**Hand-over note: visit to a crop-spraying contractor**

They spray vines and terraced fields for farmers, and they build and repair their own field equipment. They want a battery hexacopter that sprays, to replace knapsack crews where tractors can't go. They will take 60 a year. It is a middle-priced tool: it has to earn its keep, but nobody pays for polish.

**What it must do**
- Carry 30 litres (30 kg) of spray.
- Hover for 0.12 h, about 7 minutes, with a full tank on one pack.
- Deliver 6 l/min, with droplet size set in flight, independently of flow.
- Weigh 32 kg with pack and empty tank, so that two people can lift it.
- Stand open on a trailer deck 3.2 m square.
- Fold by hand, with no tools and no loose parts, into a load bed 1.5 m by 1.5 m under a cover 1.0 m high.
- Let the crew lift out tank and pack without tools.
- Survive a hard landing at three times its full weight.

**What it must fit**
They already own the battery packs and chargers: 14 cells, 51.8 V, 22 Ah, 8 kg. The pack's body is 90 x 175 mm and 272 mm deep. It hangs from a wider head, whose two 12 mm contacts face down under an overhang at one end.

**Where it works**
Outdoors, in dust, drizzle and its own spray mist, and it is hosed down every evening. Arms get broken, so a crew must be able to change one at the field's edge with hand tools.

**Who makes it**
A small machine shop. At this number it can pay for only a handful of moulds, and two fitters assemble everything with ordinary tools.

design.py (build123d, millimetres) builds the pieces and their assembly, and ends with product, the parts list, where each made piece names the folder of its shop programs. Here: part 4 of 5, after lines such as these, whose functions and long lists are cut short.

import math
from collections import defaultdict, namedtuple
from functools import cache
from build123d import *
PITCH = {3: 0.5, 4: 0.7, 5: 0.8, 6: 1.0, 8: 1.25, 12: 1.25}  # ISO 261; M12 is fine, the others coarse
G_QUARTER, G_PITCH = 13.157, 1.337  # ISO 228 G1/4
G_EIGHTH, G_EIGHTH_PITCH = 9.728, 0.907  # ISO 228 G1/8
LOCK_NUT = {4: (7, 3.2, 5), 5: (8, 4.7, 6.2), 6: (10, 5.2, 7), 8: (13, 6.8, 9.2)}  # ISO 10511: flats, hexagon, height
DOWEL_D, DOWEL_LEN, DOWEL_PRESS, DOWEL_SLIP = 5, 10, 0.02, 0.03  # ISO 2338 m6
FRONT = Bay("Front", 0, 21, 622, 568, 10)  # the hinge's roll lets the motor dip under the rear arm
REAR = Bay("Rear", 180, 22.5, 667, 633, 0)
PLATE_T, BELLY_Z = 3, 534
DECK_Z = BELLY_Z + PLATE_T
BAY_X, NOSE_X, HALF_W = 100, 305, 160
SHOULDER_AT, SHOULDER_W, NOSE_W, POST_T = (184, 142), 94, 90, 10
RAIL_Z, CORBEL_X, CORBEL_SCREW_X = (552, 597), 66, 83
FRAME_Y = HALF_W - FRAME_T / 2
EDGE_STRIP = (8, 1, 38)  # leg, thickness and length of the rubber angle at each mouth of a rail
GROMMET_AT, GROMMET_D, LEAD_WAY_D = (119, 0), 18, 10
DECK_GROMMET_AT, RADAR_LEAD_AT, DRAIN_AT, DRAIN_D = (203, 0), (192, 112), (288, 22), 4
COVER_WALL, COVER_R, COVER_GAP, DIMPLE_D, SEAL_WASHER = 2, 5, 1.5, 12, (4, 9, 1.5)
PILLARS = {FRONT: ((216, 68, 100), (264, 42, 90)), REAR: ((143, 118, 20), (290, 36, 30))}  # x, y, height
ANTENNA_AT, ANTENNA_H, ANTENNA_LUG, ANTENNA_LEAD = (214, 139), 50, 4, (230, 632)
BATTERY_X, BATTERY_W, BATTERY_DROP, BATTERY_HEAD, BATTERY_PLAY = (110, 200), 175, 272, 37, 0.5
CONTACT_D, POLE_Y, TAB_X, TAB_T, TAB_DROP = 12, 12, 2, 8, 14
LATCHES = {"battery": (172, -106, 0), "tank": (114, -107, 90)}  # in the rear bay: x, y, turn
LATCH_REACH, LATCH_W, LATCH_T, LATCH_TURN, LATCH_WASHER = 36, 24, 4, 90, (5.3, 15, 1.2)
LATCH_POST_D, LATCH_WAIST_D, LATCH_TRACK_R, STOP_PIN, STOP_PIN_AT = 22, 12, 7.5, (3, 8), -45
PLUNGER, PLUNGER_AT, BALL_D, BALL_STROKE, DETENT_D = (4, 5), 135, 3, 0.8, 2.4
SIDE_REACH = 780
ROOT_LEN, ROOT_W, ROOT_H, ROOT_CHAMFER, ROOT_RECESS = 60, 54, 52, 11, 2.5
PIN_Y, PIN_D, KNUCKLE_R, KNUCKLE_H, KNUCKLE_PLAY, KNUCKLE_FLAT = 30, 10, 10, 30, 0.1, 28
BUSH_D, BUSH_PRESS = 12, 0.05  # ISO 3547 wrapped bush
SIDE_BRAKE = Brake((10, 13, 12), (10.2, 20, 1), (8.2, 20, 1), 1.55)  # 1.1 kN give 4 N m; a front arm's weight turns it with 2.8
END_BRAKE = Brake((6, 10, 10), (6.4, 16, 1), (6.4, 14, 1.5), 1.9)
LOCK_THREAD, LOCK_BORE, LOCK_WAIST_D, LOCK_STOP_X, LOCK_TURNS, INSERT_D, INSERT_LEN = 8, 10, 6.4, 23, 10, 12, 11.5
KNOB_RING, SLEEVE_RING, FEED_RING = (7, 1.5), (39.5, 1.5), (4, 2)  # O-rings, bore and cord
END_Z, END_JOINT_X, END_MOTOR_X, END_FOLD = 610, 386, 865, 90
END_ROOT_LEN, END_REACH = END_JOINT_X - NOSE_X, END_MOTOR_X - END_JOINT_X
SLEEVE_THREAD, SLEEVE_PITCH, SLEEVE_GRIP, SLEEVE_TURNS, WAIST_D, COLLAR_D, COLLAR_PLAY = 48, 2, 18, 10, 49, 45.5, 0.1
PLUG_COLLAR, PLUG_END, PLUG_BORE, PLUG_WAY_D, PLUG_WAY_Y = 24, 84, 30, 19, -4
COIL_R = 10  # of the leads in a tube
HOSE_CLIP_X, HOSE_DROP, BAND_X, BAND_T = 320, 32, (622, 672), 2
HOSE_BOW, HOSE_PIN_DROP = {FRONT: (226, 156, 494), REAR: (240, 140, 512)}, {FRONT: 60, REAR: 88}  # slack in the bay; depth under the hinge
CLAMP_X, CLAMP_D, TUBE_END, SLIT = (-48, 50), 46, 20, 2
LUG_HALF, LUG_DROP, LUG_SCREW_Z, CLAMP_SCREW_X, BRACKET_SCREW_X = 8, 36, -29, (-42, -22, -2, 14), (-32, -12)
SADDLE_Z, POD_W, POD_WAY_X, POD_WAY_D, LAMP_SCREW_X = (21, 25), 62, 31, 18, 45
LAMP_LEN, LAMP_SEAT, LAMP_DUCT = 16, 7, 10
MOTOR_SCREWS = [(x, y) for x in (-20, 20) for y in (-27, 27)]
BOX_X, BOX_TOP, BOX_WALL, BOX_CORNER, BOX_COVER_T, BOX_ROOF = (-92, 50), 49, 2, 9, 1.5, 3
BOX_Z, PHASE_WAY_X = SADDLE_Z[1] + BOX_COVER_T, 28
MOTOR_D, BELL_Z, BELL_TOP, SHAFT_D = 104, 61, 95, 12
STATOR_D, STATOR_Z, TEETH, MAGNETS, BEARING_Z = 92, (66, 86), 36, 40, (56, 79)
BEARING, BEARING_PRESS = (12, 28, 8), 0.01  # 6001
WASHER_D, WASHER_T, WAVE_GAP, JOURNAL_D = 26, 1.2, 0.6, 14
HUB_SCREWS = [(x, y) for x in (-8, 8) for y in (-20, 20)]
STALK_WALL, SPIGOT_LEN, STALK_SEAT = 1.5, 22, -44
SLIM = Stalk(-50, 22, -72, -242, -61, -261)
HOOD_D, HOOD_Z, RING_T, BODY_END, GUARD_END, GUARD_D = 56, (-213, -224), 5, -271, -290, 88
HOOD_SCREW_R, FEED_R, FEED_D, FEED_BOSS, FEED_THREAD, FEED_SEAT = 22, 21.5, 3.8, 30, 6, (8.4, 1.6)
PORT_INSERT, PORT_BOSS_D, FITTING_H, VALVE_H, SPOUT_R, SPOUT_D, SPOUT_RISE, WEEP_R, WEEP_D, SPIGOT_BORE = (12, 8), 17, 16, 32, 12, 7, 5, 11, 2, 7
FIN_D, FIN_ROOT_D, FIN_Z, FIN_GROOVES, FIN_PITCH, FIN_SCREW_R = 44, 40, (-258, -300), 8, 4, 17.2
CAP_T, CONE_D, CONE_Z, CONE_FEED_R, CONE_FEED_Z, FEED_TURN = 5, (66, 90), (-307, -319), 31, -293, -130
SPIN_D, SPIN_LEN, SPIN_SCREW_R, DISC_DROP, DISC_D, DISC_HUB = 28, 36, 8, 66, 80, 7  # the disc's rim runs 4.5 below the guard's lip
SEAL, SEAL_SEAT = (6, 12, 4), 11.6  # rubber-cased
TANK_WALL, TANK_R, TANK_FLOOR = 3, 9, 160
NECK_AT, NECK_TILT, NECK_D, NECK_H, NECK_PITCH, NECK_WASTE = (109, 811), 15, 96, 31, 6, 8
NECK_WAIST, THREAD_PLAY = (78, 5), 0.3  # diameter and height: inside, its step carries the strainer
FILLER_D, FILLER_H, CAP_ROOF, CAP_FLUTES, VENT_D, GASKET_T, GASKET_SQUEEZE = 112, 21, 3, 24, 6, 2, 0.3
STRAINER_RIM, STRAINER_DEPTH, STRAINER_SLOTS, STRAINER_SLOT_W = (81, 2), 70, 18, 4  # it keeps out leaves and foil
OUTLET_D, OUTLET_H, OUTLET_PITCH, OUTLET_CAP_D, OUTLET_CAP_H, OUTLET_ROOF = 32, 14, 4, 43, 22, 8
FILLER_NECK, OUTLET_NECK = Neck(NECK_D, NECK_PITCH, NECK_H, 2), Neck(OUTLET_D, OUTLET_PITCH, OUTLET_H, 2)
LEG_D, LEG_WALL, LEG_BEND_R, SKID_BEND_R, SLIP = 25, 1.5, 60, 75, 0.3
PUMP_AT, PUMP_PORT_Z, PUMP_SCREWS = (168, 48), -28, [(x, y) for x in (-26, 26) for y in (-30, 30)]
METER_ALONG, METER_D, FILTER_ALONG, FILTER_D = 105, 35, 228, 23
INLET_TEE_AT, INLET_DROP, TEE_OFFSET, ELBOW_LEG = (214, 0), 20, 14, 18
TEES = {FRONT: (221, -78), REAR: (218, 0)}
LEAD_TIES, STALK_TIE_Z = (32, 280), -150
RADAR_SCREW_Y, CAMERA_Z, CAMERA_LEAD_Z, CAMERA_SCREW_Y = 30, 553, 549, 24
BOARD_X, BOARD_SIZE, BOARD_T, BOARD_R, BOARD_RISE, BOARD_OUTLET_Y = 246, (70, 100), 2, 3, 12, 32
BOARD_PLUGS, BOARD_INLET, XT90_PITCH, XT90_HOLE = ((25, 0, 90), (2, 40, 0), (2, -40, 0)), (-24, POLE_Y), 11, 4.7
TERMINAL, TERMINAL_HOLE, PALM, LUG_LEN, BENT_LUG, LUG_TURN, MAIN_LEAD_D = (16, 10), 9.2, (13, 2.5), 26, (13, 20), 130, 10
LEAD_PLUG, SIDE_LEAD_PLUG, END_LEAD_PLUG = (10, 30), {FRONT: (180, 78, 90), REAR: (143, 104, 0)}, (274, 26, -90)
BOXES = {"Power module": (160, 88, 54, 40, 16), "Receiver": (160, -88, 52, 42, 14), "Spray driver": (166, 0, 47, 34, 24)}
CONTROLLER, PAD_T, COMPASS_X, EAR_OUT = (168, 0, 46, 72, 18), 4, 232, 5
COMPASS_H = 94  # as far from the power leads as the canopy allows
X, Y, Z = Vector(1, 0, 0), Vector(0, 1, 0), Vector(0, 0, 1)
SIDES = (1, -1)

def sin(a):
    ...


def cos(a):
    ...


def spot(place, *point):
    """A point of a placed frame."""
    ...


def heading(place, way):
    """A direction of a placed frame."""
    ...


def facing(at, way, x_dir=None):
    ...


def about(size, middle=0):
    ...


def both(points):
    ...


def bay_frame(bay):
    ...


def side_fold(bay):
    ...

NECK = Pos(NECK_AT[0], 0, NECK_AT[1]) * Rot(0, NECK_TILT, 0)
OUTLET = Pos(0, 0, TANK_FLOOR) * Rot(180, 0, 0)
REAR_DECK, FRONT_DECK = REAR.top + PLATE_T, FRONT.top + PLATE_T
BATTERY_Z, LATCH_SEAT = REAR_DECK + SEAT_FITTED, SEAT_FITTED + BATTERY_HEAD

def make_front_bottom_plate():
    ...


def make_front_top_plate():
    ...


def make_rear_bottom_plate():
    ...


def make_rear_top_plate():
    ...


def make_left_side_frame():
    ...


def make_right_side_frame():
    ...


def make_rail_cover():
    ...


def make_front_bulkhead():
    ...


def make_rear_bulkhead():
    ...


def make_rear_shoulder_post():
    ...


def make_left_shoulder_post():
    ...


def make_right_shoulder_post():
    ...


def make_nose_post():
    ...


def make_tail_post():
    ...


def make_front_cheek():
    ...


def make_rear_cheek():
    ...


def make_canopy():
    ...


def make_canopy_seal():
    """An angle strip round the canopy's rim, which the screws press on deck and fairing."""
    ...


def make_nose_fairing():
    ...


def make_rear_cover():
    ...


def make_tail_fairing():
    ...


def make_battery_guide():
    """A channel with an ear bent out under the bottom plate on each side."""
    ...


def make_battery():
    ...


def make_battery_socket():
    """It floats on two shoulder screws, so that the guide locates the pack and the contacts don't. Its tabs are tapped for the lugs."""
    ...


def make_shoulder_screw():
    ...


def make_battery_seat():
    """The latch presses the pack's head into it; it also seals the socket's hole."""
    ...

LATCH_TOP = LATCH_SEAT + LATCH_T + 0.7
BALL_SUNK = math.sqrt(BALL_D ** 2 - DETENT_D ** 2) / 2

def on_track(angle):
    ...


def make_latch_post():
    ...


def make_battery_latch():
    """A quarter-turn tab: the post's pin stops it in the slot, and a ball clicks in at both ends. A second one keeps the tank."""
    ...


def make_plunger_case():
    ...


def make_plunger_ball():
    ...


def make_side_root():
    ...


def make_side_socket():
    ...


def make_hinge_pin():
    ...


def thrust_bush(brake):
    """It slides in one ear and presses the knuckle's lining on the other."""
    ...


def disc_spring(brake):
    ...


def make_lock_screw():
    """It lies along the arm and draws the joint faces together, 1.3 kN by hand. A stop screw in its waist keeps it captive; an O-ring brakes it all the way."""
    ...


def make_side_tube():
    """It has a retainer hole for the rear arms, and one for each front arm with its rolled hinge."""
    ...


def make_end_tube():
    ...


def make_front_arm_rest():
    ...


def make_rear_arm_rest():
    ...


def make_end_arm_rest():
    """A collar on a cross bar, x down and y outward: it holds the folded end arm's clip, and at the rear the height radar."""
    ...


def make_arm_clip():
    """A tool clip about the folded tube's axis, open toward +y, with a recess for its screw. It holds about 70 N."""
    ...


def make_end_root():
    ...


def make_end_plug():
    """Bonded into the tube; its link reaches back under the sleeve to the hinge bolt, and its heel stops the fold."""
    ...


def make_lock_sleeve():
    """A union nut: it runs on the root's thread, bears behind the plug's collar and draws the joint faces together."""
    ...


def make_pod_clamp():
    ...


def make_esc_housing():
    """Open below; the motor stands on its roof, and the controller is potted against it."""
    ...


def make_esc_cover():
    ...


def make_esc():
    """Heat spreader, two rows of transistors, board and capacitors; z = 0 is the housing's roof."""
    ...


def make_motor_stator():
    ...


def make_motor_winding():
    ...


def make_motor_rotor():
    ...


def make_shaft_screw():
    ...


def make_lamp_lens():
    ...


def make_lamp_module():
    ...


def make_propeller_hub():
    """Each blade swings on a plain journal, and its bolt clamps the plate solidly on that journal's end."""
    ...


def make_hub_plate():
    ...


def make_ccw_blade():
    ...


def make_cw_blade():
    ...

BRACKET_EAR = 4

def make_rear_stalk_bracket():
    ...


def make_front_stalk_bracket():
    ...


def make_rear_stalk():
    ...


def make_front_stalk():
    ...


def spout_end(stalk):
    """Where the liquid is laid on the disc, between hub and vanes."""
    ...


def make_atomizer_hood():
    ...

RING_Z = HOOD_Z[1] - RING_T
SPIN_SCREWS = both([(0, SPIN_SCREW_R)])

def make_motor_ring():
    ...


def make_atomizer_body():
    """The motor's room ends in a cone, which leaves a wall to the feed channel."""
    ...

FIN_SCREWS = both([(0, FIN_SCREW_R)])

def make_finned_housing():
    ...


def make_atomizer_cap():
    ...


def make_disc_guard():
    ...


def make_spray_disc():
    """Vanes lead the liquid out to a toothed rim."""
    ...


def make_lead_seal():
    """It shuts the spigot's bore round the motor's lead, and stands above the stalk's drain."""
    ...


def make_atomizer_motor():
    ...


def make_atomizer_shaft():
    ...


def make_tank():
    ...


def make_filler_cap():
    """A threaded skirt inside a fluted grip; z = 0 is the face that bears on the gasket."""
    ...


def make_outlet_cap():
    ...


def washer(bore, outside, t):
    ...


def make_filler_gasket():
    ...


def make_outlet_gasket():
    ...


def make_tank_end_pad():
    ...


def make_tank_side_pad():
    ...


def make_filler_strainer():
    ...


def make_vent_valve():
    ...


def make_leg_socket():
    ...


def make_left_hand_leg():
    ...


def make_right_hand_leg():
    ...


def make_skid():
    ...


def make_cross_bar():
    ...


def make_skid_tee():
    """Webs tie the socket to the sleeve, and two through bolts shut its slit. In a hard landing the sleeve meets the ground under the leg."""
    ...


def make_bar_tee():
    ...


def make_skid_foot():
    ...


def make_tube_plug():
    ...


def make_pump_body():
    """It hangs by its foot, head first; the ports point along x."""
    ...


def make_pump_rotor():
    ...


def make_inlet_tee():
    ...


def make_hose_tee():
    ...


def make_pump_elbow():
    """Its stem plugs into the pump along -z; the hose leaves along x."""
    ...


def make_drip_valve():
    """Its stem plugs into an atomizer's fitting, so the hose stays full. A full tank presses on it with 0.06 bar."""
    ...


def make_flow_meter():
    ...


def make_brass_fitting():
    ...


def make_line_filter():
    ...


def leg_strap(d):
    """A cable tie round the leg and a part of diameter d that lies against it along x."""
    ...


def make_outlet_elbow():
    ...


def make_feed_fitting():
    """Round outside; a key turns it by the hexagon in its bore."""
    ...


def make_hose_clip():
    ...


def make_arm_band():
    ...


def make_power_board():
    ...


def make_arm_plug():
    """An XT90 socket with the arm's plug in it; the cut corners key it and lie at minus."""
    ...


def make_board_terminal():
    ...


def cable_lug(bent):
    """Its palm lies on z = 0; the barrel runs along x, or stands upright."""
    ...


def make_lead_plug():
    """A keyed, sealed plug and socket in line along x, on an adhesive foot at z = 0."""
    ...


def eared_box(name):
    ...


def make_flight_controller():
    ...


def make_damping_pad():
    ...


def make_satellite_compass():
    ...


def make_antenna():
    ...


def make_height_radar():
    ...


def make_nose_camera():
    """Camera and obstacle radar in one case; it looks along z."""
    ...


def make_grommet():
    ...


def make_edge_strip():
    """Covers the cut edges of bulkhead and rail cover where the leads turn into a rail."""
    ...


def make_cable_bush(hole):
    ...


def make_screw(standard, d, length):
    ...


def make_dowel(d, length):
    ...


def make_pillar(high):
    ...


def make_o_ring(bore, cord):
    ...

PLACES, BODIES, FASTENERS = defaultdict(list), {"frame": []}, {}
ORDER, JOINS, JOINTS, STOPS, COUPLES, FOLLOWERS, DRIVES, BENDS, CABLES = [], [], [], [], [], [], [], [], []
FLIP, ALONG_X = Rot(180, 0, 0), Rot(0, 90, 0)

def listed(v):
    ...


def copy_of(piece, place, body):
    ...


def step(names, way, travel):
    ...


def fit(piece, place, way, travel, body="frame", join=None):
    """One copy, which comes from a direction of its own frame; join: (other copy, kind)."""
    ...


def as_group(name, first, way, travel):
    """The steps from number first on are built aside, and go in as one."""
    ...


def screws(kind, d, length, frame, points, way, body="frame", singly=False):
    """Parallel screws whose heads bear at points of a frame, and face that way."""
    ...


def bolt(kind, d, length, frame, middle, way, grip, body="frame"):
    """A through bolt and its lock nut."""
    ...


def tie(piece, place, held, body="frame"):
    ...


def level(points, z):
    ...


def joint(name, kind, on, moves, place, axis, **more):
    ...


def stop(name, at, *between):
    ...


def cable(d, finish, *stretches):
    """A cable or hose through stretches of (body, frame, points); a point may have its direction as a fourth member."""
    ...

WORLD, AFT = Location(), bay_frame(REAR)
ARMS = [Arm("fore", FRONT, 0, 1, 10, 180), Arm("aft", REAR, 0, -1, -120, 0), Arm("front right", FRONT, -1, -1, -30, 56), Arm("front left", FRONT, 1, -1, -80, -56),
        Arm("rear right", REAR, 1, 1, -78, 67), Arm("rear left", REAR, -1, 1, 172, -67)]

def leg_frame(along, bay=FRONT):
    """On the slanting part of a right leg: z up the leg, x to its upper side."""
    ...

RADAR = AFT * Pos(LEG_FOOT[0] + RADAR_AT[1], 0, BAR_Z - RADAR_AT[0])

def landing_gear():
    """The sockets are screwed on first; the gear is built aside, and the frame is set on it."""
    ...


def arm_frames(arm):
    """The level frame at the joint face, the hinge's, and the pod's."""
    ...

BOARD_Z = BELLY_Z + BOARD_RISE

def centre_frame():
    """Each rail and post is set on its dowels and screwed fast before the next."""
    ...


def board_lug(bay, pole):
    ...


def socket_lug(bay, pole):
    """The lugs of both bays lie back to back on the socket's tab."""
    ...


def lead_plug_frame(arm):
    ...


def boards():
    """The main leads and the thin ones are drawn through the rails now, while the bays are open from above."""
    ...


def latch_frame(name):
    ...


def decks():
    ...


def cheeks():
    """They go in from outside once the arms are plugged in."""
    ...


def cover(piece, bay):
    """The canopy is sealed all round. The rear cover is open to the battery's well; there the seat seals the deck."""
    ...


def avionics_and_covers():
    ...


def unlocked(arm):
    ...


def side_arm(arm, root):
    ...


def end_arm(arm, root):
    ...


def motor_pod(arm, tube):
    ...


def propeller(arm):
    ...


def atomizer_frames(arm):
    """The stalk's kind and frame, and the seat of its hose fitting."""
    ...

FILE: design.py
def atomizer(arm):
    (stalk, frame, head, feed), body, disc = atomizer_frames(arm), f"{arm.name} arm", f"{arm.name} disc"
    pod, stout = arm_frames(arm)[2], arm.bay == REAR
    fit(f"{arm.bay.name} stalk bracket", frame, -Z, 20, body)
    for x in BRACKET_SCREW_X:
        bolt("Cross", 4, 30, pod, (x, 0, LUG_SCREW_Z), -Y, 2 * (LUG_HALF + BRACKET_EAR), body)
    tube = fit(f"{arm.bay.name} stalk", frame, -Z, 55, body)
    bolt("Cross", 4, 45 if stout else 40, frame, (0, 0, stalk.bolt_z), -Y, stalk.d + 10, body)
    start = len(ORDER)
    hood = fit("Atomizer hood" if stout else "Atomizer cap", head, -Z, 20, body, (tube, "glue"))
    fit("Lead seal", head * Pos(0, 0, stalk.end + SPIGOT_LEN), Z, 10, body, (hood, "press"))
    if stout:
        fit("Feed O-ring", head * Pos(-FEED_R, 0, HOOD_Z[1] + FEED_SEAT[1] / 2), -Z, 10, body)
    first, top = len(ORDER), head * Pos(0, 0, stalk.motor_z)
    fit("Motor ring" if stout else "Finned housing", head, -Z, 20, body)
    case, shaft = copy_of("Atomizer motor", top, body), copy_of("Atomizer shaft", top, disc)
    step([case, shaft], -Z, 45)
    screws("Button", 3, 8, top, level(SPIN_SCREWS, 3), Z, body)
    as_group(f"{arm.name} atomizer motor", first, -Z, 20)
    if not stout:
        screws("Button", 3, 8, head, level(FIN_SCREWS, FIN_Z[0] + CAP_T - 2), Z, body, singly=True)
    first = len(ORDER)
    shell = fit("Atomizer body" if stout else "Disc guard", head, -Z, 20, body)
    fit("Shaft seal", top * Pos(0, 0, -SPIN_LEN - 3 - SEAL[2]), Z, 50, body, (shell, "press"))
    if stout:
        fit("Feed O-ring", head * Pos(-FEED_R, 0, RING_Z - FEED_SEAT[1] / 2), Z, 10, body)
    as_group(f"{arm.name} guard", first, -Z, 80)
    if stout:
        screws("Tapping", 2.9, 19, head, level(both([(0, HOOD_SCREW_R)]), HOOD_Z[1] + 4), Z, body, singly=True)
    else:
        screws("Button", 3, 8, head, level(FIN_SCREWS, FIN_Z[1] - 3), -Z, body)
    fit("Spray disc", top * Pos(0, 0, -DISC_DROP), -Z, 20, disc)
    fit("Lock nut M4", top * Pos(0, 0, -DISC_DROP) * FLIP, Z, 10, disc)
    fit("Port insert", feed * FLIP, -Z, 10, body, (hood if stout else shell, "glue"))
    fitting = fit("Feed fitting", feed, Z, FEED_THREAD + 2, body)
    fit("Drip valve", feed * Pos(0, 0, FITTING_H), Z, 15, body, (fitting, "press"))  # the fitting's collet grips its stem
    as_group(f"{arm.name} atomizer", start, -Z, SPIGOT_LEN + 5)
    if not stout:
        tie("Stalk tie", head * Pos(0, 0, STALK_TIE_Z), [tube], body)
    joint(disc, "hinge", body, disc, top * Pos(0, 0, -SPIN_LEN), Z)
    DRIVES.append({"joint": disc, "by": [case, shaft], "rated": 0.07, "peak": 0.16, "speed": 12000 * 6})


def tee_frames():
    """The tees: pump inlet, front atomizers, rear atomizers."""
    return [place * Rot(0, 0, 180) for place in (Pos(*INLET_TEE_AT, BELLY_Z - INLET_DROP), *(bay_frame(bay) * Pos(*at, BELLY_Z) for bay, at in TEES.items()))]


OUTLET_SEAT, FILLER_SEAT = (place * Pos(0, 0, high + GASKET_T - GASKET_SQUEEZE) for place, high in ((OUTLET, OUTLET_H), (NECK, NECK_H)))
METER, FILTER = (leg_frame(along) * Pos((LEG_D + d) / 2, 0, 0) for along, d in ((METER_ALONG, METER_D), (FILTER_ALONG, FILTER_D)))


def screw_cap(piece, seat, neck, body):
    fit(piece, seat, Z, 4 * neck.pitch, body)
    ORDER[-1] |= {"lead": neck.pitch, "at": listed(seat.position)}


def spray_system(legs):
    for s, name in zip(SIDES, ("left pump", "right pump")):
        place = Pos(PUMP_AT[0], s * PUMP_AT[1], BELLY_Z)
        parts = [copy_of("Pump body", place, "frame"), copy_of("Pump rotor", place, name)]
        step(parts, -Z, 20)
        screws("Button", 3, 8, place, level(PUMP_SCREWS, -4), -Z)
        joint(name, "hinge", "frame", name, place * Pos(0, 0, -80), Z)
        DRIVES.append({"joint": name, "by": parts, "rated": 0.2, "peak": 0.4, "speed": 3000 * 6})
        fit("Pump elbow", place * facing((42, 0, PUMP_PORT_Z), X, Y * -s), Z, 15, join=(parts[0], "press"))  # the port's collet grips its stem
    for (piece, *screw), place in zip((("Inlet tee", 4, 10), ("Hose tee", 3, 8), ("Hose tee", 3, 8)), tee_frames()):
        fit(piece, place, -Z, 20)
        screws("Button", *screw, place, [(0, 0, -4)], -Z)
    fit("Height radar", RADAR, -Z, 30)
    screws("Tapping", 2.9, 9.5, RADAR, level(both([(0, RADAR_SCREW_Y)]), -3), -Z)
    for along in LEAD_TIES:
        tie("Lead tie", leg_frame(along, REAR), [legs[REAR]])
    camera = Pos(NOSE_X, 0, CAMERA_Z - 8) * ALONG_X
    fit("Nose camera", camera, Z, 30)
    screws("Button", 3, 8, camera, level(both([(-8, CAMERA_SCREW_Y)]), 3), Z)
    first = len(ORDER)
    meter = fit("Flow meter", METER, X, 20)
    for end in (WORLD, FLIP):
        fit("Brass fitting", METER * end * Pos(0, 0, 20) * Rot(0, 0, 30), Z, 12)
    as_group("flow meter", first, heading(METER, X), 15)
    strainer = fit("Line filter", FILTER, X, 20)
    for piece, along, held in (("Meter tie", METER_ALONG, meter), ("Filter tie", FILTER_ALONG, strainer)):
        tie(piece, leg_frame(along), [legs[FRONT], held])
    first = len(ORDER)
    tank = fit("Tank", WORLD, Z, 20, "tank")
    fit("Filler strainer", NECK * Pos(0, 0, NECK_WAIST[1] + TANK_WALL + STRAINER_RIM[1]), Z, STRAINER_DEPTH + 20, "tank", (tank, "rests"))
    fit("Outlet gasket", OUTLET_SEAT * FLIP, -Z, 10, "tank")
    screw_cap("Outlet cap", OUTLET_SEAT, OUTLET_NECK, "tank")
    fit("Outlet elbow", OUTLET_SEAT * Pos(0, 0, OUTLET_ROOF), Z, 12, "tank")
    gasket = fit("Filler gasket", FILLER_SEAT * FLIP, -Z, 10, "cap")
    screw_cap("Filler cap", FILLER_SEAT, FILLER_NECK, "cap")
    fit("Vent valve", FILLER_SEAT, Z, 10, "cap", ("Filler cap-1", "press"))
    as_group("tank", first, Z, 640)
    # It sits on the rails between squeezed foam pads, under its latch. Its hose is unplugged at the self-sealing elbow before it is lifted
    joint("tank lift", "slide", "frame", "tank", Pos(0, 0, RAIL_Z[1]), Z, range=[0, 480], comes_out=True, holds_by="hand", after={"tank latch": LATCH_TURN})
    joint("filler cap", "screw", "tank", "cap", FILLER_SEAT, Z, pitch=NECK_PITCH, range=[0, 1440], comes_out=True)
    stop("tank lift", 0, tank, "Left side frame-1")
    stop("filler cap", 0, gasket, tank)


def battery_bay():
    cover("Rear cover", REAR)
    pack = fit("Battery", AFT * Pos(0, 0, BATTERY_Z), Z, BATTERY_DROP + 60, "battery")
    joint("battery lift", "slide", "frame", "battery", AFT * Pos(sum(BATTERY_X) / 2, 0, BATTERY_Z), Z, range=[0, BATTERY_DROP], comes_out=True, holds_by="hand", after={"battery latch": LATCH_TURN})
    stop("battery lift", 0, pack, "Battery seat-1")


def latches():
    for k, name in enumerate(LATCHES, 1):
        foot, body = latch_frame(name), f"{name} latch"
        seat, ball = foot * Pos(0, 0, LATCH_SEAT), f"Plunger ball-{k}"
        latch = fit("Battery latch", seat, Z, 10, body)
        fit("Wave washer", seat * Pos(0, 0, LATCH_T), Z, 10)
        fit("Latch washer", foot * Pos(0, 0, LATCH_TOP), Z, 10)
        screws("Button", 5, 12, foot, [(0, 0, LATCH_TOP + LATCH_WASHER[2])], Z)
        joint(body, "hinge", "frame", body, seat, Z, range=[0, LATCH_TURN], holds_by=[ball, latch])
        joint(f"{body} ball", "slide", "frame", f"{body} ball", seat * Pos(*on_track(PLUNGER_AT), -BALL_SUNK), Z, range=[-BALL_STROKE, 0])
        FOLLOWERS.append({"joint": f"{body} ball", "between": [ball, latch], "toward": 1})
        for at in (0, LATCH_TURN):
            stop(body, at, latch, f"Stop pin-{k}")


RED, BLACK, GREY, HOSE = "red rubber", "black rubber", "grey rubber", "clear"


def arm_harness(arm):
    """Two power leads from the bay's board to the controller, its signal lead, and the atomizer's lead."""
    # They share a braided sleeve through the hinge, and part at bullet connectors in the pod clamp
    (face, _, pod), frame, body, s = arm_frames(arm), bay_frame(arm.bay), f"{arm.name} arm", arm.side
    x, y, turn = BOARD_PLUGS[s]
    plug = frame * Pos(BOARD_X + x, y, BOARD_Z + BOARD_T + 26) * Rot(0, 0, turn)
    back = -POST_T - (ROOT_LEN if s else END_ROOT_LEN)

    def along_arm(dy, dz):
        """Through the hinge, then in a loose coil, which gives the 55 mm that folding draws out."""
        up, turns, length = (0, 5, SIDE_REACH - 180) if s else (-PLUG_WAY_Y, 4, END_REACH - 180)
        coil = [(130 + length * a / (360 * turns), dy + COIL_R * cos(a), dz + COIL_R * sin(a), (length / (math.tau * turns), -COIL_R * sin(a), COIL_R * cos(a))) for a in range(0, 360 * turns + 1, 120)]
        return ("frame", face, [(back - 4, dy, dz, X), (-45, dy, dz + up, X)]), (body, face, [(45, dy, dz + up, X), (90, dy, dz, X), *coil]), (body, pod, [(0, dy, dz, X)])

    def into_controller(dx, dy, y):
        return body, pod, [(POD_WAY_X + dx, dy, SADDLE_Z[1] - 2, Z), (2, y, BOX_TOP - BOX_ROOF - 9, -X)]

    def thin_lead(finish, lane, before, after):
        """It parts at the arm's lead plug."""
        near, far = (("frame", lead_plug_frame(arm), [(x, 1.6 * lane, -LEAD_PLUG[0] / 2 - 1, X)]) for x in about(LEAD_PLUG[1]))
        cable(3, finish, *before, near)
        cable(3, finish, far, *along_arm(2 * lane, 4), *after)

    def out_of_rail(z, dy):
        return [rail_duct(-s, z), ("frame", AFT, [(140, s * 106 + dy, 612), (114, s * 104 + dy, 646, Z)])]

    for pole, finish in zip(SIDES, (RED, BLACK)):
        lane = pole * (-s if s else 1)
        detour = [("frame", frame, [(224 + 3 * pole, s * (84 + 3 * pole), arm.bay.arm_z + (-8 if arm.bay == REAR else 26))])] if s else []
        cable(5, finish, ("frame", plug, [(pole * XT90_PITCH / 2, 0, 0, Z)]), *detour, *along_arm(3.2 * lane, -3), into_controller(1.5, 3.2 * lane, 11.5 * lane))
    if arm.bay == FRONT:
        start = [through_deck(3 * s or 2), ("frame", WORLD, [(190, 36 * s, 604)] if s else [(226, 30, 604), (260, 54, 612)])]
    elif s:
        start = [through_deck(-4 * s), ("frame", WORLD, [(180, -44 * s, 594)]), *out_of_rail(590, 1.6)]
    else:
        start = [through_deck(-2), ("frame", WORLD, [(176, -40, 588)]), rail_duct(-1, 584), ("frame", AFT, [(200, 104, 598), (254, 62, 650)])]
    thin_lead(GREY, 1, start, [into_controller(-4, 0, -17)])
    for k in (-1, 0, 1):  # the motor's three phases, 6 mm2
        dx, dy = 3.2 * cos(120 * k), 3.2 * sin(120 * k)
        cable(5, BLACK, (body, pod, [(2, 5.2 * k, BOX_TOP - BOX_ROOF - 11, X), (PHASE_WAY_X + dx, dy, BOX_TOP + 1, Z), (PHASE_WAY_X + 7, 5.2 * k, STATOR_Z[0] - 2, X + 2 * Z)]))
    cable(2.5, GREY, (body, pod, [(2, 17, BOX_TOP - BOX_ROOF - 9, X), (POD_WAY_X + 6, 0, SADDLE_Z[1] - 2, -Z), (CLAMP_X[1] + LAMP_SEAT - 1.6, 0, 4, X)]))
    if s:
        stalk, axis, _, _ = atomizer_frames(arm)
        x, _, _, wide, _ = BOXES["Spray driver"]
        if arm.bay == FRONT:
            start = [("frame", WORLD, [(x, s * wide / 2, DECK_Z + 14, Y * s), (x + 4, 36 * s, 580)])]
        else:
            start = [("frame", WORLD, [(x - 14, -s * wide / 2, DECK_Z + 14, Y * -s)]), *out_of_rail(559, -1.6)]
        thin_lead(BLACK, -1, start,
                  [(body, pod, [(CLAMP_X[1] - 8, 0, -8, X), (CLAMP_X[1] + 3.5, 0, -24, -Z), (CLAMP_X[1] + 3.5, 0, -LUG_DROP + 2, -Z), (CLAMP_X[1] - 10, 0, STALK_SEAT + 2.5, -X)]),
                   (body, axis, [(12, 0, STALK_SEAT + 2.5, -X), (5, 0, stalk.bolt_z + 6, -Z), (5, 0, stalk.bolt_z - 10, -Z), (0, 0, stalk.end + SPIGOT_LEN + 8, -Z), (0, 0, stalk.motor_z, -Z)])])


def through_deck(lane):
    """From a port of the flight controller down through the deck's grommet, where lanes -4 to 4 lie round the power module's lead."""
    x, y = DECK_GROMMET_AT[0] - 5 * cos(40 * lane), 5 * sin(40 * lane)
    return "frame", WORLD, [(CONTROLLER[0] + 20, 6 * lane, FRONT_DECK + 14, X), (x, y, FRONT_DECK + 1, -Z), (x, y, FRONT.top - 3, -Z)]


def rail_duct(side, z):
    """From the front bay through a rail into the rear bay."""
    y = side * FRAME_Y
    return "frame", WORLD, [(138, side * 125, z, (-1, side, 0)), (88, y, z, -X), (-88, y, z, -X), (-138, side * 125, z, (-1, -side, 0))]


def harness():
    for pole, finish in zip(SIDES, (RED, BLACK)):  # each pair lies close, so that its fields cancel at the compass
        barrel, z = (LUG_LEN, 0, MAIN_LEAD_D / 2), sum(RAIL_Z) / 2 - 5.2 * pole
        cable(MAIN_LEAD_D, finish, ("frame", socket_lug(REAR, pole), [(*barrel, X)]), ("frame", board_lug(REAR, pole), [(BENT_LUG[0], 0, BENT_LUG[1], -Z)]))
        cable(MAIN_LEAD_D, finish, ("frame", board_lug(FRONT, pole), [(*barrel, X)]), rail_duct(1, z),
              ("frame", AFT, [(198, -102, z + 2), (219, -52 + 12 * pole, z + 6)]), ("frame", socket_lug(FRONT, pole), [(*barrel, -X)]))
    for arm in ARMS:
        arm_harness(arm)
    deck, (x, _, length, _, high) = FRONT_DECK, BOXES["Spray driver"]
    power_x, power_y, power_len, power_w, _ = BOXES["Power module"]
    _, radio_y, radio_len, radio_w, _ = BOXES["Receiver"]
    flank, outlet_x, outlet_z = CONTROLLER[3] / 2, BOARD_X + BOARD_INLET[0], BOARD_Z + BOARD_T + 8
    leads = [(4, [(outlet_x, BOARD_OUTLET_Y, outlet_z, Z), (*DECK_GROMMET_AT, deck - 10, Z), (*DECK_GROMMET_AT, deck + 4, Z), (209, 30, deck + 20), (206, 74, deck + 12), (power_x + power_len / 2, power_y, deck + 9, -X)]),
             (4, [(outlet_x, -BOARD_OUTLET_Y, outlet_z, Z), (202, -21, outlet_z + 22), (x + 15, -9, DECK_Z + high, -Z)]),
             (3, [(power_x, power_y - power_w / 2, deck + 9, -Y), (power_x, flank, deck + 12, -Y)]),
             (3, [(power_x, radio_y + radio_w / 2, deck + 9, Y), (power_x, -flank, deck + 12, Y)]),
             (3, [(COMPASS_X - 23, 0, deck + COMPASS_H - 9, -X), (CONTROLLER[0] + 12, 0, deck + PAD_T + CONTROLLER[4], -Z)])]
    for s in SIDES:
        leads += [(2, [(power_x + radio_len / 2, radio_y + 14 * s, deck + 8, X), *([(203, -40, deck + 26), (203, 40, deck + 26), (206, 84, deck + 24)] if s > 0 else []),
                       *((ANTENNA_LEAD[0], s * y, ANTENNA_LEAD[1], Y * s) for y in (112, 128)), (ANTENNA_AT[0] + 4, s * ANTENNA_AT[1], ANTENNA_LEAD[1], -X)]),
                  (3.5, [(x - length / 2, s * 11, DECK_Z + 18, -X), (GROMMET_AT[0] - 1.5, s * 2.2, DECK_Z + 4, -Z), (GROMMET_AT[0] - 1.5, s * 2.2, BELLY_Z - 6, -Z), (118, s * 30, BELLY_Z - 55), (PUMP_AT[0] - 29, s * PUMP_AT[1], BELLY_Z - 66, X)])]
    for d, points in leads:
        cable(d, BLACK, ("frame", WORLD, points))
    cable(3, BLACK, through_deck(0), ("frame", WORLD, [(x + 15, 0, DECK_Z + high, -Z)]))
    cable(3, BLACK, through_deck(1), ("frame", WORLD, [(228, 8, 592), (270, 22, 580), (NOSE_X - POST_T - 2, 0, CAMERA_LEAD_Z, X), (NOSE_X, 0, CAMERA_LEAD_Z, X)]))
    cable(3, BLACK, through_deck(-1), ("frame", WORLD, [(160, -48, 580)]), rail_duct(-1, 578), ("frame", AFT, [(*RADAR_LEAD_AT, z, -Z) for z in (DECK_Z + 4, BELLY_Z - 6)]),
          *(("frame", leg_frame(along, REAR), [((LEG_D + 3) / 2, 0, 0, -Z)]) for along in LEAD_TIES), ("frame", RADAR, [(12, 196, 94), (-10, 90, 4), (-14, 24, -12, -Y)]))
    cable(3, BLACK, ("frame", WORLD, [(x - length / 2, -4, DECK_Z + 18, -X), (GROMMET_AT[0] + 2.5, -2, DECK_Z + 4, -Z), (GROMMET_AT[0] + 2.5, -2, BELLY_Z - 20, -Z), (126, -40, BELLY_Z - 84), (160, -112, BELLY_Z - 100)]),
          ("frame", METER, [(0, METER_D / 2, 0, -Y)]))
    cable(3, BLACK, ("tank", NECK, [(FILLER_D / 2, 0, NECK_H, X + Z), (FILLER_D / 2 + 27, 0, 22, -Z), (NECK_WAIST[0] / 2, 0, 6, -X)]))  # the cap's tether; its upper end swivels on the cap


def hoses():
    """No bend is tighter than three diameters. An arm's hose hangs in a bow and crosses the hinge's axis, so folding doesn't pull on it."""
    inlet, front, rear = (place * Pos(-TEE_OFFSET, 0, -8) for place in tee_frames())
    port, branch = BELLY_Z + PUMP_PORT_Z, [(0, 0, -20, Z)]
    cable(12, HOSE, ("tank", OUTLET_SEAT, [(26, 0, OUTLET_ROOF + 20, X)]), ("frame", WORLD, [(190, -60, 122), (324, -172, 216)]), ("frame", FILTER, [(0, 0, -22, Z)]))
    cable(12, HOSE, ("frame", FILTER, [(0, 0, 22, Z)]), ("frame", METER, [(0, 0, -49, Z)]))
    cable(12, HOSE, ("frame", METER, [(0, 0, 49, Z)]), ("frame", WORLD, [(180, -129, 459), (217, -36, 442)]), ("frame", inlet, branch))
    for s in SIDES:
        cable(8, HOSE, ("frame", inlet, [(0, s * y, 0, Y * s) for y in (20, PUMP_AT[1] - ELBOW_LEG + 1)]))
    cable(8, HOSE, ("frame", WORLD, [(PUMP_AT[0] - 42, -PUMP_AT[1], port, -X), (101, -74, port + 2, -Y), (128, -100, port, X), (205, -86, 478, (4, 1, 0))]), ("frame", front, branch))
    cable(8, HOSE, ("frame", WORLD, [(PUMP_AT[0] - 42, PUMP_AT[1], port, -X), (100, 22, port - 3, -Y), (102, -70, port - 14, -Y), (127, -104, port - 14), (177, -122, port + 5), (179, -162, 524), (110, -168, 552, -X), (-110, -168, 552, -X), (-190, -160, 530), (-232, -34, 476)]),
          ("frame", rear, branch))
    for arm in ARMS[2:]:
        (face, hinge, _), body, (x, y, z) = arm_frames(arm), f"{arm.name} arm", HOSE_BOW[arm.bay]
        (stalk, _, head, feed), tee = atomizer_frames(arm), front if arm.bay == FRONT else rear
        inboard, outboard = ([(215, 0, -88)], [(560, 0, -97), (690, 0, -112, X)]) if arm.bay == REAR else ([(90, arm.side * 34, -40)], [(520, arm.side * 4, -38), (690, arm.side * 22, -120)])
        cable(8, HOSE, ("frame", tee, [(0, -arm.side * 20, 0, Y * -arm.side)]), ("frame", bay_frame(arm.bay), [(x, arm.side * y, z)]), ("frame", hinge, [(0, PIN_Y, -arm.side * HOSE_PIN_DROP[arm.bay])]),
              (body, face, [*inboard, (HOSE_CLIP_X - 8, 0, -HOSE_DROP, X), (HOSE_CLIP_X + 8, 0, -HOSE_DROP, X), *outboard]), (body, feed, [(0, 0, FITTING_H + VALVE_H - 2, -Z)]))


def lay_out():
    roots = centre_frame()
    legs = landing_gear()
    boards()
    decks()
    for arm in ARMS:
        motor_pod(arm, (side_arm if arm.side else end_arm)(arm, roots[arm]))
        if arm.side:
            atomizer(arm)
    cheeks()
    avionics_and_covers()
    battery_bay()
    spray_system(legs)
    latches()
    for arm in ARMS:
        propeller(arm)
    harness()
    hoses()


def show():
    spin = {f"{a.name} rotor": a.hand * 1080 for a in ARMS} | {f"{a.name} disc": 3600 for a in ARMS if a.side} | {"left pump": 1440, "right pump": 1440}
    free = {name: value + spin.get(name, 0) for a in ARMS for name, value in unlocked(a).items()}
    first = {f"{a.name} fold": side_fold(FRONT) for a in ARMS if a.side and a.bay == FRONT}
    second = {f"{a.name} fold": side_fold(REAR) for a in ARMS if a.side and a.bay == REAR}
    ends = {f"{a.name} fold": END_FOLD for a in ARMS if not a.side}
    return [{"move": spin, "seconds": 3, "steady": True}, *({"move": move, "seconds": 0.75} for move in (free, ends, first, second))]


# ---------------------------------------------------------------- bill of materials
ANODISED, NYLON, ORANGE = "#1e2023 anodised", "black plastic", "#f0500a plastic"
MADE = [("aluminium 6061-T6", ANODISED, ["Front bottom plate", "Front top plate", "Rear bottom plate", "Rear top plate", "Left side frame", "Right side frame", "Rear shoulder post", "Left shoulder post",
                                         "Right shoulder post", "Nose post", "Tail post", "Side root", "Side socket", "End root", "Lock sleeve", "Pod clamp", "ESC housing", "Propeller hub",
                                         "Hub plate", "Rear stalk", "Front stalk", "Leg socket", "Cross bar", "Latch post", "Left-hand leg", "Right-hand leg", "Skid"]),
        ("aluminium 6061-T6", "anodised aluminium", ["Motor ring", "Finned housing"]),
        ("aluminium 5052-H32", ANODISED, ["Rail cover", "Front bulkhead", "Rear bulkhead", "Battery guide", "ESC cover"]),
        ("aluminium 7075-T6", ANODISED, ["End plug"]),
        ("stainless steel 420", "stainless steel", ["Hinge pin", "Lock screw"]),
        ("stainless steel 304", "stainless steel", ["Battery latch"]),
        ("PA12", NYLON, ["Front cheek", "Rear cheek", "Nose fairing", "Tail fairing", "Front arm rest", "Rear arm rest", "End arm rest", "Rear stalk bracket", "Front stalk bracket", "Atomizer hood", "Atomizer body",
                         "Atomizer cap", "Disc guard", "Spray disc", "Skid tee", "Bar tee"]),
        ("ASA", ORANGE, ["Canopy", "Rear cover"]),
        ("PC", "clear", ["Lamp lens"]),
        ("HDPE", "#f1e9df plastic", ["Tank"]),  # UV-stabilised
        ("rubber EPDM", BLACK, ["Filler gasket", "Outlet gasket", "Skid foot", "Arm band"]),
        ("foam", "black foam", ["Damping pad", "Tank end pad", "Tank side pad", "Battery seat"]),
        ("FR4", "green", ["Power board"])]


def thread(male, d, pitch, start, end):
    return {"male": male, "d": d, "pitch": pitch, "from": listed(start), "to": listed(end)}


def bought(name, grams, finish=NYLON, **more):
    return {"bought": name, "grams": grams, "finish": finish, **more}


THREADS = {  # where two made pieces screw together
    "End root": [thread(True, SLEEVE_THREAD, SLEEVE_PITCH, (0, 0, 0), (-SLEEVE_GRIP, 0, 0))],
    "Lock sleeve": [thread(False, SLEEVE_THREAD, SLEEVE_PITCH, (-SLEEVE_GRIP, 0, 0), (1, 0, 0))]}
MOTOR, SPIN_MOTOR = "brushless outrunner motor 9620 100 KV 52 V 4000 W sensorless", "brushless motor 2836 sensorless 52 V 100 W"
PUMP, BALL_PLUNGER = "brushless motor 52 V 60 W with diaphragm pump head 5 l/min", "press-in spring ball plunger 4 x 5, 6 N, stainless"
BOUGHT = {
    "Side tube": bought("carbon fibre tube 40 x 37 x 782", 220, "#26282b plastic", material="carbon fibre"),
    "End tube": bought("carbon fibre tube 40 x 37 x 483", 136, "#26282b plastic", material="carbon fibre"),
    "Motor stator": bought(MOTOR, 370, ANODISED, threads=[thread(False, 4, PITCH[4], (x, y, BOX_TOP), (x, y, BOX_TOP + 8)) for x, y in MOTOR_SCREWS]),
    "Motor winding": bought(MOTOR, 170, "copper"),
    "Motor rotor": bought(MOTOR, 290, ANODISED,
                          threads=[thread(False, 4, PITCH[4], (x, y, BELL_TOP), (x, y, BELL_TOP - 7)) for x, y in HUB_SCREWS] + [thread(False, 5, PITCH[5], (0, 0, BEARING_Z[0]), (0, 0, BEARING_Z[0] + 12))]),
    "Shaft screw, thread lock": bought("flanged button screw M5x10, stainless", 4, "stainless steel", threads=[thread(True, 5, PITCH[5], (0, 0, 0), (0, 0, -10))]),
    "Bearing outer ring": {"bought": "BEARING 6001"}, "Bearing inner ring": {"bought": "BEARING 6001"},
    "ESC": bought("sensorless motor controller 52 V 120 A, potted", 110, "#1d4a2c plastic"),
    "Lamp module": bought("LED lamp module 12 V 1 W", 6, "white plastic"),
    "Propeller blade CCW": bought("folding propeller blade 36 x 19 inch CCW, carbon nylon", 115, "#17191a plastic", material="PA6-GF30"),
    "Propeller blade CW": bought("folding propeller blade 36 x 19 inch CW, carbon nylon", 115, "#17191a plastic", material="PA6-GF30"),
    "Blade washer": bought("nylon friction washer 14.2 x 26 x 1.2", 0.6, material="PA6"),
    **{f"{name} O-ring": {"bought": "ORING {}x{}".format(*size), "material": "rubber FKM"} for name, size in (("Knob", KNOB_RING), ("Sleeve", SLEEVE_RING), ("Feed", FEED_RING))},
    "Arm clip": bought("plastic-coated spring tool clip for 40 mm tube", 17, material="stainless spring steel 301", flexible=True),
    "Wave washer": {"bought": "DIN137 M8", "finish": "stainless steel"}, "Blade wave washer": {"bought": f"DIN137 M{JOURNAL_D}", "finish": "stainless steel"},
    "Dowel": {"bought": f"ISO2338 {DOWEL_D}x{DOWEL_LEN}", "finish": "stainless steel"}, "Stop pin": {"bought": "ISO2338 {}x{}".format(*STOP_PIN), "finish": "stainless steel"},
    "Plunger case": bought(BALL_PLUNGER, 0.2, "stainless steel"), "Plunger ball": bought(BALL_PLUNGER, 0.1, "stainless steel"),
    **{name: entry for kind, brake in (("Side", SIDE_BRAKE), ("End", END_BRAKE)) for name, entry in (
        (f"{kind} thrust bush", bought("sintered bronze bush {} x {} x {}".format(*brake.bush), 4, "bronze", material="phosphor bronze")),
        (f"{kind} friction washer", bought("friction washer {} x {} x {}, moulded lining".format(*brake.lining), 0.4)),
        (f"{kind} disc spring", bought("disc spring {} x {} x {}, free height {}, stainless".format(*brake.spring, brake.free), 2, "stainless steel", material="stainless spring steel 301")))},
    "Thread insert, thread lock": bought("key-locking thread insert M8 in M12 x 1.25, stainless", 5, "stainless steel",
                                         threads=[thread(male, d, PITCH[d], (0, 0, 0), (0, 0, INSERT_LEN)) for male, d in ((True, INSERT_D), (False, LOCK_THREAD))]),
    "Shoulder screw, thread lock": bought("shoulder screw 4 x 6, M3, stainless", 2, "stainless steel", threads=[thread(True, 3, PITCH[3], (0, 0, 0), (0, 0, -6))]),
    "Canopy seal": bought("sponge rubber angle strip 3 x 5, 1 m", 5, BLACK, material="rubber EPDM"),
    "Lead seal": bought("rubber seal for a 3 mm lead in a 7 mm hole", 0.6, BLACK, material="rubber EPDM"),
    "Filler cap": bought("moulded screw cap DIN 96, drilled for a vent", 70, material="HDPE"),
    "Outlet cap": bought("moulded screw cap 32 x 4 with a G1/4 port", 18, material="HDPE", threads=[thread(False, G_QUARTER, G_PITCH, (0, 0, OUTLET_ROOF), (0, 0, 0))]),
    "Board standoff": {"bought": "STANDOFF M3x12"},
    "Hinge bush": bought("wrapped bronze bush 10 x 12 x 30, PTFE-lined", 8, "bronze", material="phosphor bronze"),
    "Atomizer motor": bought(SPIN_MOTOR, 70, ANODISED, threads=[thread(False, 3, PITCH[3], (x, y, 0), (x, y, -6)) for x, y in SPIN_SCREWS]),
    "Atomizer shaft": bought(SPIN_MOTOR, 10, "stainless steel", threads=[thread(True, 4, PITCH[4], (0, 0, 1.5 - DISC_DROP), (0, 0, -DISC_DROP - 6.5))]),
    **{f"Cable bush {d}": bought(f"rubber cable bush for a {d} mm hole", d / 22, BLACK, material="rubber EPDM") for d in (LEAD_WAY_D, POD_WAY_D)},
    "Latch washer": bought("large washer ISO 7093 M5, stainless", 1.4, "stainless steel"),
    "Filler strainer": bought("filler strainer basket 81 mm", 25, "white plastic", material="PP"),
    "Sealing washer": bought("rubber sealing washer 4 x 9 x 1.5", 0.1, BLACK, material="rubber EPDM"),
    "Shaft seal": bought("lip seal 6 x 12 x 4 FKM", 1, BLACK, material="rubber FKM"),

    "Feed fitting": bought("push-in fitting G1/8 to 8 mm, with sealing ring", 8, threads=[thread(True, G_EIGHTH, G_EIGHTH_PITCH, (0, 0, 0), (0, 0, -FEED_THREAD))]),
    "Port insert": bought("knurled brass insert G1/8, 12 x 8", 3, "brass", threads=[thread(False, G_EIGHTH, G_EIGHTH_PITCH, (0, 0, 0), (0, 0, PORT_INSERT[1]))]),
    "Pump elbow": bought("plug-in stem elbow 8 mm", 6),
    "Pump body": bought(PUMP, 290), "Pump rotor": bought(PUMP, 80, ANODISED),
    "Hose tee": bought("push-in tee 8 mm with mounting eye", 12), "Inlet tee": bought("push-in tee 8 mm with a 12 mm branch and mounting eye", 15),
    "Drip valve": bought("plug-in check valve 8 mm, opens at 0.2 bar", 8, "#1f2860 plastic"),
    "Flow meter": bought("turbine flow meter G1/4 10 l/min 5 V", 45, threads=[thread(False, G_QUARTER, G_PITCH, (0, 0, s * 20), (0, 0, s * 10)) for s in SIDES]),
    "Brass fitting": bought("brass push-in fitting G1/4 to 12 mm", 45, "brass", threads=[thread(True, G_QUARTER, G_PITCH, (0, 0, 0), (0, 0, -8))]),
    "Line filter": bought("in-line strainer 12 mm, 50 mesh", 18),
    "Outlet elbow": bought("self-sealing push-in elbow G1/4 to 12 mm, with sealing ring", 18, threads=[thread(True, G_QUARTER, G_PITCH, (0, 0, 0), (0, 0, -OUTLET_ROOF))]),
    "Vent valve": bought("umbrella vent valve 6 mm", 1, BLACK, material="rubber EPDM"),
    "Meter tie": bought("cable tie 7.6 x 250", 2, material="PA6", flexible=True), "Filter tie": bought("cable tie 7.6 x 200", 2, material="PA6", flexible=True),
    "Lead tie": bought("cable tie 7.6 x 150", 1, material="PA6", flexible=True), "Stalk tie": bought("cable tie 3.6 x 100", 0.3, material="PA6", flexible=True),
    "Hose clip": bought("hose clip 8 mm with strap for 40 mm tube", 4, material="PA6"),
    "Tube plug": bought("rubber plug for tube 25 x 1.5", 4, BLACK, material="rubber EPDM"),
    "Grommet": bought("rubber grommet 18 x 14", 1.3, BLACK, material="rubber EPDM"),
    "Edge strip": bought("self-adhesive rubber edge strip, angle {0} x {0} x {1}, {2} long".format(*EDGE_STRIP), 0.7, BLACK, material="rubber EPDM"),
    "Battery": bought("lithium battery 14S 51.8 V 22 Ah in a hard case, with protection board, thermistor, fuse and switch", 8000, "#6d7072 plastic"),
    "Battery socket": bought("anti-spark battery socket, 12 mm contacts, 350 A, 500 A for 60 s", 110, "yellow plastic",
                             threads=[thread(False, 6, PITCH[6], *((TAB_X, y, -TAB_DROP) for y in about(TAB_T, s * POLE_Y))) for s in SIDES]),
    "Board terminal": bought("solder-in power terminal M6, 250 A, tinned brass", 12, "brass", threads=[thread(False, 6, PITCH[6], (0, 0, TERMINAL[1]), (0, 0, -BOARD_T - 1))]),
    "Cable lug": bought("tubular cable lug 25 mm2 M6, tinned", 10, "copper"), "Angled cable lug": bought("tubular cable lug 25 mm2 M6, 90 degrees, tinned", 11, "copper"),
    "Lead plug": bought("sealed in-line connector pair, 8 poles, 5 A, on an adhesive foot", 4),
    "Arm plug": bought("XT90 connector pair 90 A", 15, "yellow plastic"),
    "Flight controller": bought("flight controller with IMU and barometer 5 V 3 W", 85, ANODISED),
    "Power module": bought("power module 52 V to 5 V and 12 V", 50, ANODISED),
    "Receiver": bought("radio receiver 2.4 GHz 12 V 2 W with two antenna leads", 40, "dark grey plastic"),
    "Spray driver": bought("pump and atomizer driver 52 V 15 A, six channels, potted", 70),
    "Satellite compass": bought("GNSS receiver and compass 5 V on an adhesive mast", 45),
    "Antenna": bought("whip antenna 2.4 GHz, bulkhead", 6),
    "Height radar": bought("height radar 24 GHz 12 V 1.5 W", 80), "Nose camera": bought("camera with obstacle radar 12 V 3 W", 55),
    **{f"Pillar {high}": bought(f"aluminium hex standoff M4 x {high}", high // 9, ANODISED, threads=[thread(False, 4, PITCH[4], (0, 0, 0), (0, 0, 9)), thread(False, 4, PITCH[4], (0, 0, high), (0, 0, high - 9))])
       for _, _, high in PILLARS[FRONT] + PILLARS[REAR]},
    **{f"Lock nut M{d}": {"bought": f"ISO10511 M{d}", "finish": "stainless steel"} for d in LOCK_NUT}}


def bill():
    made = {name: {"folder": name.lower().replace(" ", "_").replace("-", "_"), "material": material, "finish": finish, **({"threads": THREADS[name]} if name in THREADS else {})}
            for material, finish, names in MADE for name in names}
    fasteners = {name: {"bought": f"{standard} {'' if standard == 'TAPPING' else 'M'}{d}x{length}", "finish": "stainless steel"} for name, (standard, d, length) in FASTENERS.items()}
    return made | BOUGHT | fasteners


def flows():
    """From the tank to its elbow, and through an atomizer of each kind to its disc; hoses lie between."""
    ways = [(spot(NECK, 0, 0, 20), spot(OUTLET_SEAT, 22, 0, OUTLET_ROOF + 20), 0.1, 8)]
    for arm in (ARMS[2], ARMS[4]):
        stalk, _, head, feed = atomizer_frames(arm)
        ways.append((spot(feed, 0, 0, FITTING_H + VALVE_H - 4), spot(head, *spout_end(stalk)) + Z, 1, 2.5))
    return [{"of": "water", "bar": bar, "in": listed(start), "out": listed(end), "bore": bore} for start, end, bar, bore in ways]


def copies(piece, shape):
    return [place * shape for place in PLACES[piece]]


if __name__ == "__main__":
    lay_out()
    assembly = Compound(children=[
        *copies("Skid", make_skid()),  # Skid
        *copies("Skid tee", make_skid_tee()),  # Skid tee
        *copies("Skid foot", make_skid_foot()),  # Skid foot
        *copies("Tube plug", make_tube_plug()),  # Tube plug
        *copies("Right-hand leg", make_right_hand_leg()),  # Right-hand leg
        *copies("Bar tee", make_bar_tee()),  # Bar tee
        *copies("Left-hand leg", make_left_hand_leg()),  # Left-hand leg
        *copies("Cross bar", make_cross_bar()),  # Cross bar
        *copies("End arm rest", make_end_arm_rest()),  # End arm rest
        *copies("Leg socket", make_leg_socket()),  # Leg socket
        *copies("Front bottom plate", make_front_bottom_plate()),  # Front bottom plate
        *copies("Board standoff", washer(3, 4.2, BOARD_RISE)),  # Board standoff
        *copies("Power board", make_power_board()),  # Power board
        *copies("Arm plug", make_arm_plug()),  # Arm plug
        *copies("Board terminal", make_board_terminal()),  # Board terminal
        *copies("Cable lug", cable_lug(False)),  # Cable lug
        *copies("Angled cable lug", cable_lug(True)),  # Angled cable lug
        *copies("Lead plug", make_lead_plug()),  # Lead plug
        *copies("Rear bottom plate", make_rear_bottom_plate()),  # Rear bottom plate
        *copies("Grommet", make_grommet()),  # Grommet
        *copies("Spray driver", eared_box("Spray driver")),  # Spray driver
        *copies("Left side frame", make_left_side_frame()),  # Left side frame
        *copies("Dowel", make_dowel(DOWEL_D, DOWEL_LEN)),  # Dowel
        *copies("Rail cover", make_rail_cover()),  # Rail cover
        *copies("Tank side pad", make_tank_side_pad()),  # Tank side pad
        *copies("Right side frame", make_right_side_frame()),  # Right side frame
        *copies("Nose post", make_nose_post()),  # Nose post
        *copies("Cable bush 10", make_cable_bush(LEAD_WAY_D)),  # Cable bush 10
        *copies("End root", make_end_root()),  # End root
        *copies("Tail post", make_tail_post()),  # Tail post
        *copies("Right shoulder post", make_right_shoulder_post()),  # Right shoulder post
        *copies("Side root", make_side_root()),  # Side root
        *copies("Thread insert, thread lock", washer(LOCK_THREAD, INSERT_D, INSERT_LEN)),  # Thread insert, thread lock
        *copies("Left shoulder post", make_left_shoulder_post()),  # Left shoulder post
        *copies("Rear shoulder post", make_rear_shoulder_post()),  # Rear shoulder post
        *copies("Front bulkhead", make_front_bulkhead()),  # Front bulkhead
        *copies("Tank end pad", make_tank_end_pad()),  # Tank end pad
        *copies("Edge strip", make_edge_strip()),  # Edge strip
        *copies("Front cheek", make_front_cheek()),  # Front cheek
        *copies("Front top plate", make_front_top_plate()),  # Front top plate
        *copies("Pillar 100", make_pillar(100)),  # Pillar 100
        *copies("Pillar 90", make_pillar(90)),  # Pillar 90
        *copies("Rear bulkhead", make_rear_bulkhead()),  # Rear bulkhead
        *copies("Rear cheek", make_rear_cheek()),  # Rear cheek
        *copies("Rear top plate", make_rear_top_plate()),  # Rear top plate
        *copies("Pillar 20", make_pillar(20)),  # Pillar 20
        *copies("Pillar 30", make_pillar(30)),  # Pillar 30
        *copies("Latch post", make_latch_post()),  # Latch post
        *copies("Stop pin", make_dowel(*STOP_PIN)),  # Stop pin
        *copies("Plunger case", make_plunger_case()),  # Plunger case
        *copies("Plunger ball", make_plunger_ball()),  # Plunger ball
        *copies("Tail fairing", make_tail_fairing()),  # Tail fairing
        *copies("Battery guide", make_battery_guide()),  # Battery guide
        *copies("Battery socket", make_battery_socket()),  # Battery socket
        *copies("Battery seat", make_battery_seat()),  # Battery seat
        *copies("Shoulder screw, thread lock", make_shoulder_screw()),  # Shoulder screw, thread lock
        *copies("End plug", make_end_plug()),  # End plug
        *copies("End tube", make_end_tube()),  # End tube
        *copies("End friction washer", washer(*END_BRAKE.lining)),  # End friction washer
        *copies("End thrust bush", thrust_bush(END_BRAKE)),  # End thrust bush
        *copies("End disc spring", disc_spring(END_BRAKE)),  # End disc spring
        *copies("Lock sleeve", make_lock_sleeve()),  # Lock sleeve
        *copies("Sleeve O-ring", make_o_ring(*SLEEVE_RING)),  # Sleeve O-ring
        *copies("Pod clamp", make_pod_clamp()),  # Pod clamp
        *copies("ESC housing", make_esc_housing()),  # ESC housing
        *copies("ESC", make_esc()),  # ESC
        *copies("ESC cover", make_esc_cover()),  # ESC cover
        *copies("Cable bush 18", make_cable_bush(POD_WAY_D)),  # Cable bush 18
        *copies("Motor stator", make_motor_stator()),  # Motor stator
        *copies("Motor winding", make_motor_winding()),  # Motor winding
        *copies("Bearing outer ring", washer(17.1, BEARING[1], BEARING[2])),  # Bearing outer ring
        *copies("Bearing inner ring", washer(BEARING[0], 17.1, BEARING[2])),  # Bearing inner ring
        *copies("Motor rotor", make_motor_rotor()),  # Motor rotor
        *copies("Shaft screw, thread lock", make_shaft_screw()),  # Shaft screw, thread lock
        *copies("Lamp lens", make_lamp_lens()),  # Lamp lens
        *copies("Lamp module", make_lamp_module()),  # Lamp module
        *copies("Side socket", make_side_socket()),  # Side socket
        *copies("Hinge bush", washer(PIN_D, BUSH_D + BUSH_PRESS, KNUCKLE_H)),  # Hinge bush
        *copies("Side tube", make_side_tube()),  # Side tube
        *copies("Hose clip", make_hose_clip()),  # Hose clip
        *copies("Arm band", make_arm_band()),  # Arm band
        *copies("Hinge pin", make_hinge_pin()),  # Hinge pin
        *copies("Side friction washer", washer(*SIDE_BRAKE.lining)),  # Side friction washer
        *copies("Side thrust bush", thrust_bush(SIDE_BRAKE)),  # Side thrust bush
        *copies("Side disc spring", disc_spring(SIDE_BRAKE)),  # Side disc spring
        *copies("Lock screw", make_lock_screw()),  # Lock screw
        *copies("Knob O-ring", make_o_ring(*KNOB_RING)),  # Knob O-ring
        *copies("Rear arm rest", make_rear_arm_rest()),  # Rear arm rest
        *copies("Arm clip", make_arm_clip()),  # Arm clip
        *copies("Front stalk bracket", make_front_stalk_bracket()),  # Front stalk bracket
        *copies("Front stalk", make_front_stalk()),  # Front stalk
        *copies("Atomizer cap", make_atomizer_cap()),  # Atomizer cap
        *copies("Finned housing", make_finned_housing()),  # Finned housing
        *copies("Atomizer motor", make_atomizer_motor()),  # Atomizer motor
        *copies("Atomizer shaft", make_atomizer_shaft()),  # Atomizer shaft
        *copies("Disc guard", make_disc_guard()),  # Disc guard
        *copies("Shaft seal", washer(*SEAL)),  # Shaft seal
        *copies("Spray disc", make_spray_disc()),  # Spray disc
        *copies("Port insert", washer(G_EIGHTH, *PORT_INSERT)),  # Port insert
        *copies("Feed fitting", make_feed_fitting()),  # Feed fitting
        *copies("Lead seal", make_lead_seal()),  # Lead seal
        *copies("Stalk tie", washer(SLIM.d, SLIM.d + 2, 3.6)),  # Stalk tie
        *copies("Front arm rest", make_front_arm_rest()),  # Front arm rest
        *copies("Rear stalk bracket", make_rear_stalk_bracket()),  # Rear stalk bracket
        *copies("Rear stalk", make_rear_stalk()),  # Rear stalk
        *copies("Atomizer hood", make_atomizer_hood()),  # Atomizer hood
        *copies("Feed O-ring", make_o_ring(*FEED_RING)),  # Feed O-ring
        *copies("Motor ring", make_motor_ring()),  # Motor ring
        *copies("Atomizer body", make_atomizer_body()),  # Atomizer body
        *copies("Damping pad", make_damping_pad()),  # Damping pad
        *copies("Flight controller", make_flight_controller()),  # Flight controller
        *copies("Power module", eared_box("Power module")),  # Power module
        *copies("Receiver", eared_box("Receiver")),  # Receiver
        *copies("Satellite compass", make_satellite_compass()),  # Satellite compass
        *copies("Nose fairing", make_nose_fairing()),  # Nose fairing
        *copies("Canopy", make_canopy()),  # Canopy
        *copies("Canopy seal", make_canopy_seal()),  # Canopy seal
        *copies("Sealing washer", washer(*SEAL_WASHER)),  # Sealing washer
        *copies("Antenna", make_antenna()),  # Antenna
        *copies("Rear cover", make_rear_cover()),  # Rear cover
        *copies("Battery", make_battery()),  # Battery
        *copies("Battery latch", make_battery_latch()),  # Battery latch
        *copies("Wave washer", washer(8.4, 16, 0.5)),  # Wave washer
        *copies("Latch washer", washer(*LATCH_WASHER)),  # Latch washer
        *copies("Pump body", make_pump_body()),  # Pump body
        *copies("Pump rotor", make_pump_rotor()),  # Pump rotor
        *copies("Pump elbow", make_pump_elbow()),  # Pump elbow
        *copies("Inlet tee", make_inlet_tee()),  # Inlet tee
        *copies("Hose tee", make_hose_tee()),  # Hose tee
        *copies("Drip valve", make_drip_valve()),  # Drip valve
        *copies("Height radar", make_height_radar()),  # Height radar
        *copies("Nose camera", make_nose_camera()),  # Nose camera
        *copies("Flow meter", make_flow_meter()),  # Flow meter
        *copies("Brass fitting", make_brass_fitting()),  # Brass fitting
        *copies("Line filter", make_line_filter()),  # Line filter
        *copies("Meter tie", leg_strap(METER_D)),  # Meter tie
        *copies("Filter tie", leg_strap(FILTER_D)),  # Filter tie
        *copies("Lead tie", leg_strap(3)),  # Lead tie
        *copies("Tank", make_tank()),  # Tank
        *copies("Filler strainer", make_filler_strainer()),  # Filler strainer
        *copies("Outlet gasket", make_outlet_gasket()),  # Outlet gasket
        *copies("Outlet cap", make_outlet_cap()),  # Outlet cap
        *copies("Outlet elbow", make_outlet_elbow()),  # Outlet elbow
        *copies("Filler gasket", make_filler_gasket()),  # Filler gasket
        *copies("Filler cap", make_filler_cap()),  # Filler cap
        *copies("Vent valve", make_vent_valve()),  # Vent valve
        *copies("Propeller hub", make_propeller_hub()),  # Propeller hub
        *copies("Blade wave washer", washer(15, 28, 0.5)),  # Blade wave washer
        *copies("Blade washer", washer(JOURNAL_D + 0.2, WASHER_D, WASHER_T)),  # Blade washer
        *copies("Propeller blade CCW", make_ccw_blade()),  # Propeller blade CCW
        *copies("Hub plate", make_hub_plate()),  # Hub plate
        *copies("Propeller blade CW", make_cw_blade()),  # Propeller blade CW
        *copies("Bolt M6x50", make_screw("ISO4762", 6, 50)),  # Bolt M6x50
        *copies("Button screw M3x6, thread lock", make_screw("ISO7380", 3, 6)),  # Button screw M3x6, thread lock
        *copies("Button screw M3x8, thread lock", make_screw("ISO7380", 3, 8)),  # Button screw M3x8, thread lock
        *copies("Button screw M4x10, thread lock", make_screw("ISO7380", 4, 10)),  # Button screw M4x10, thread lock
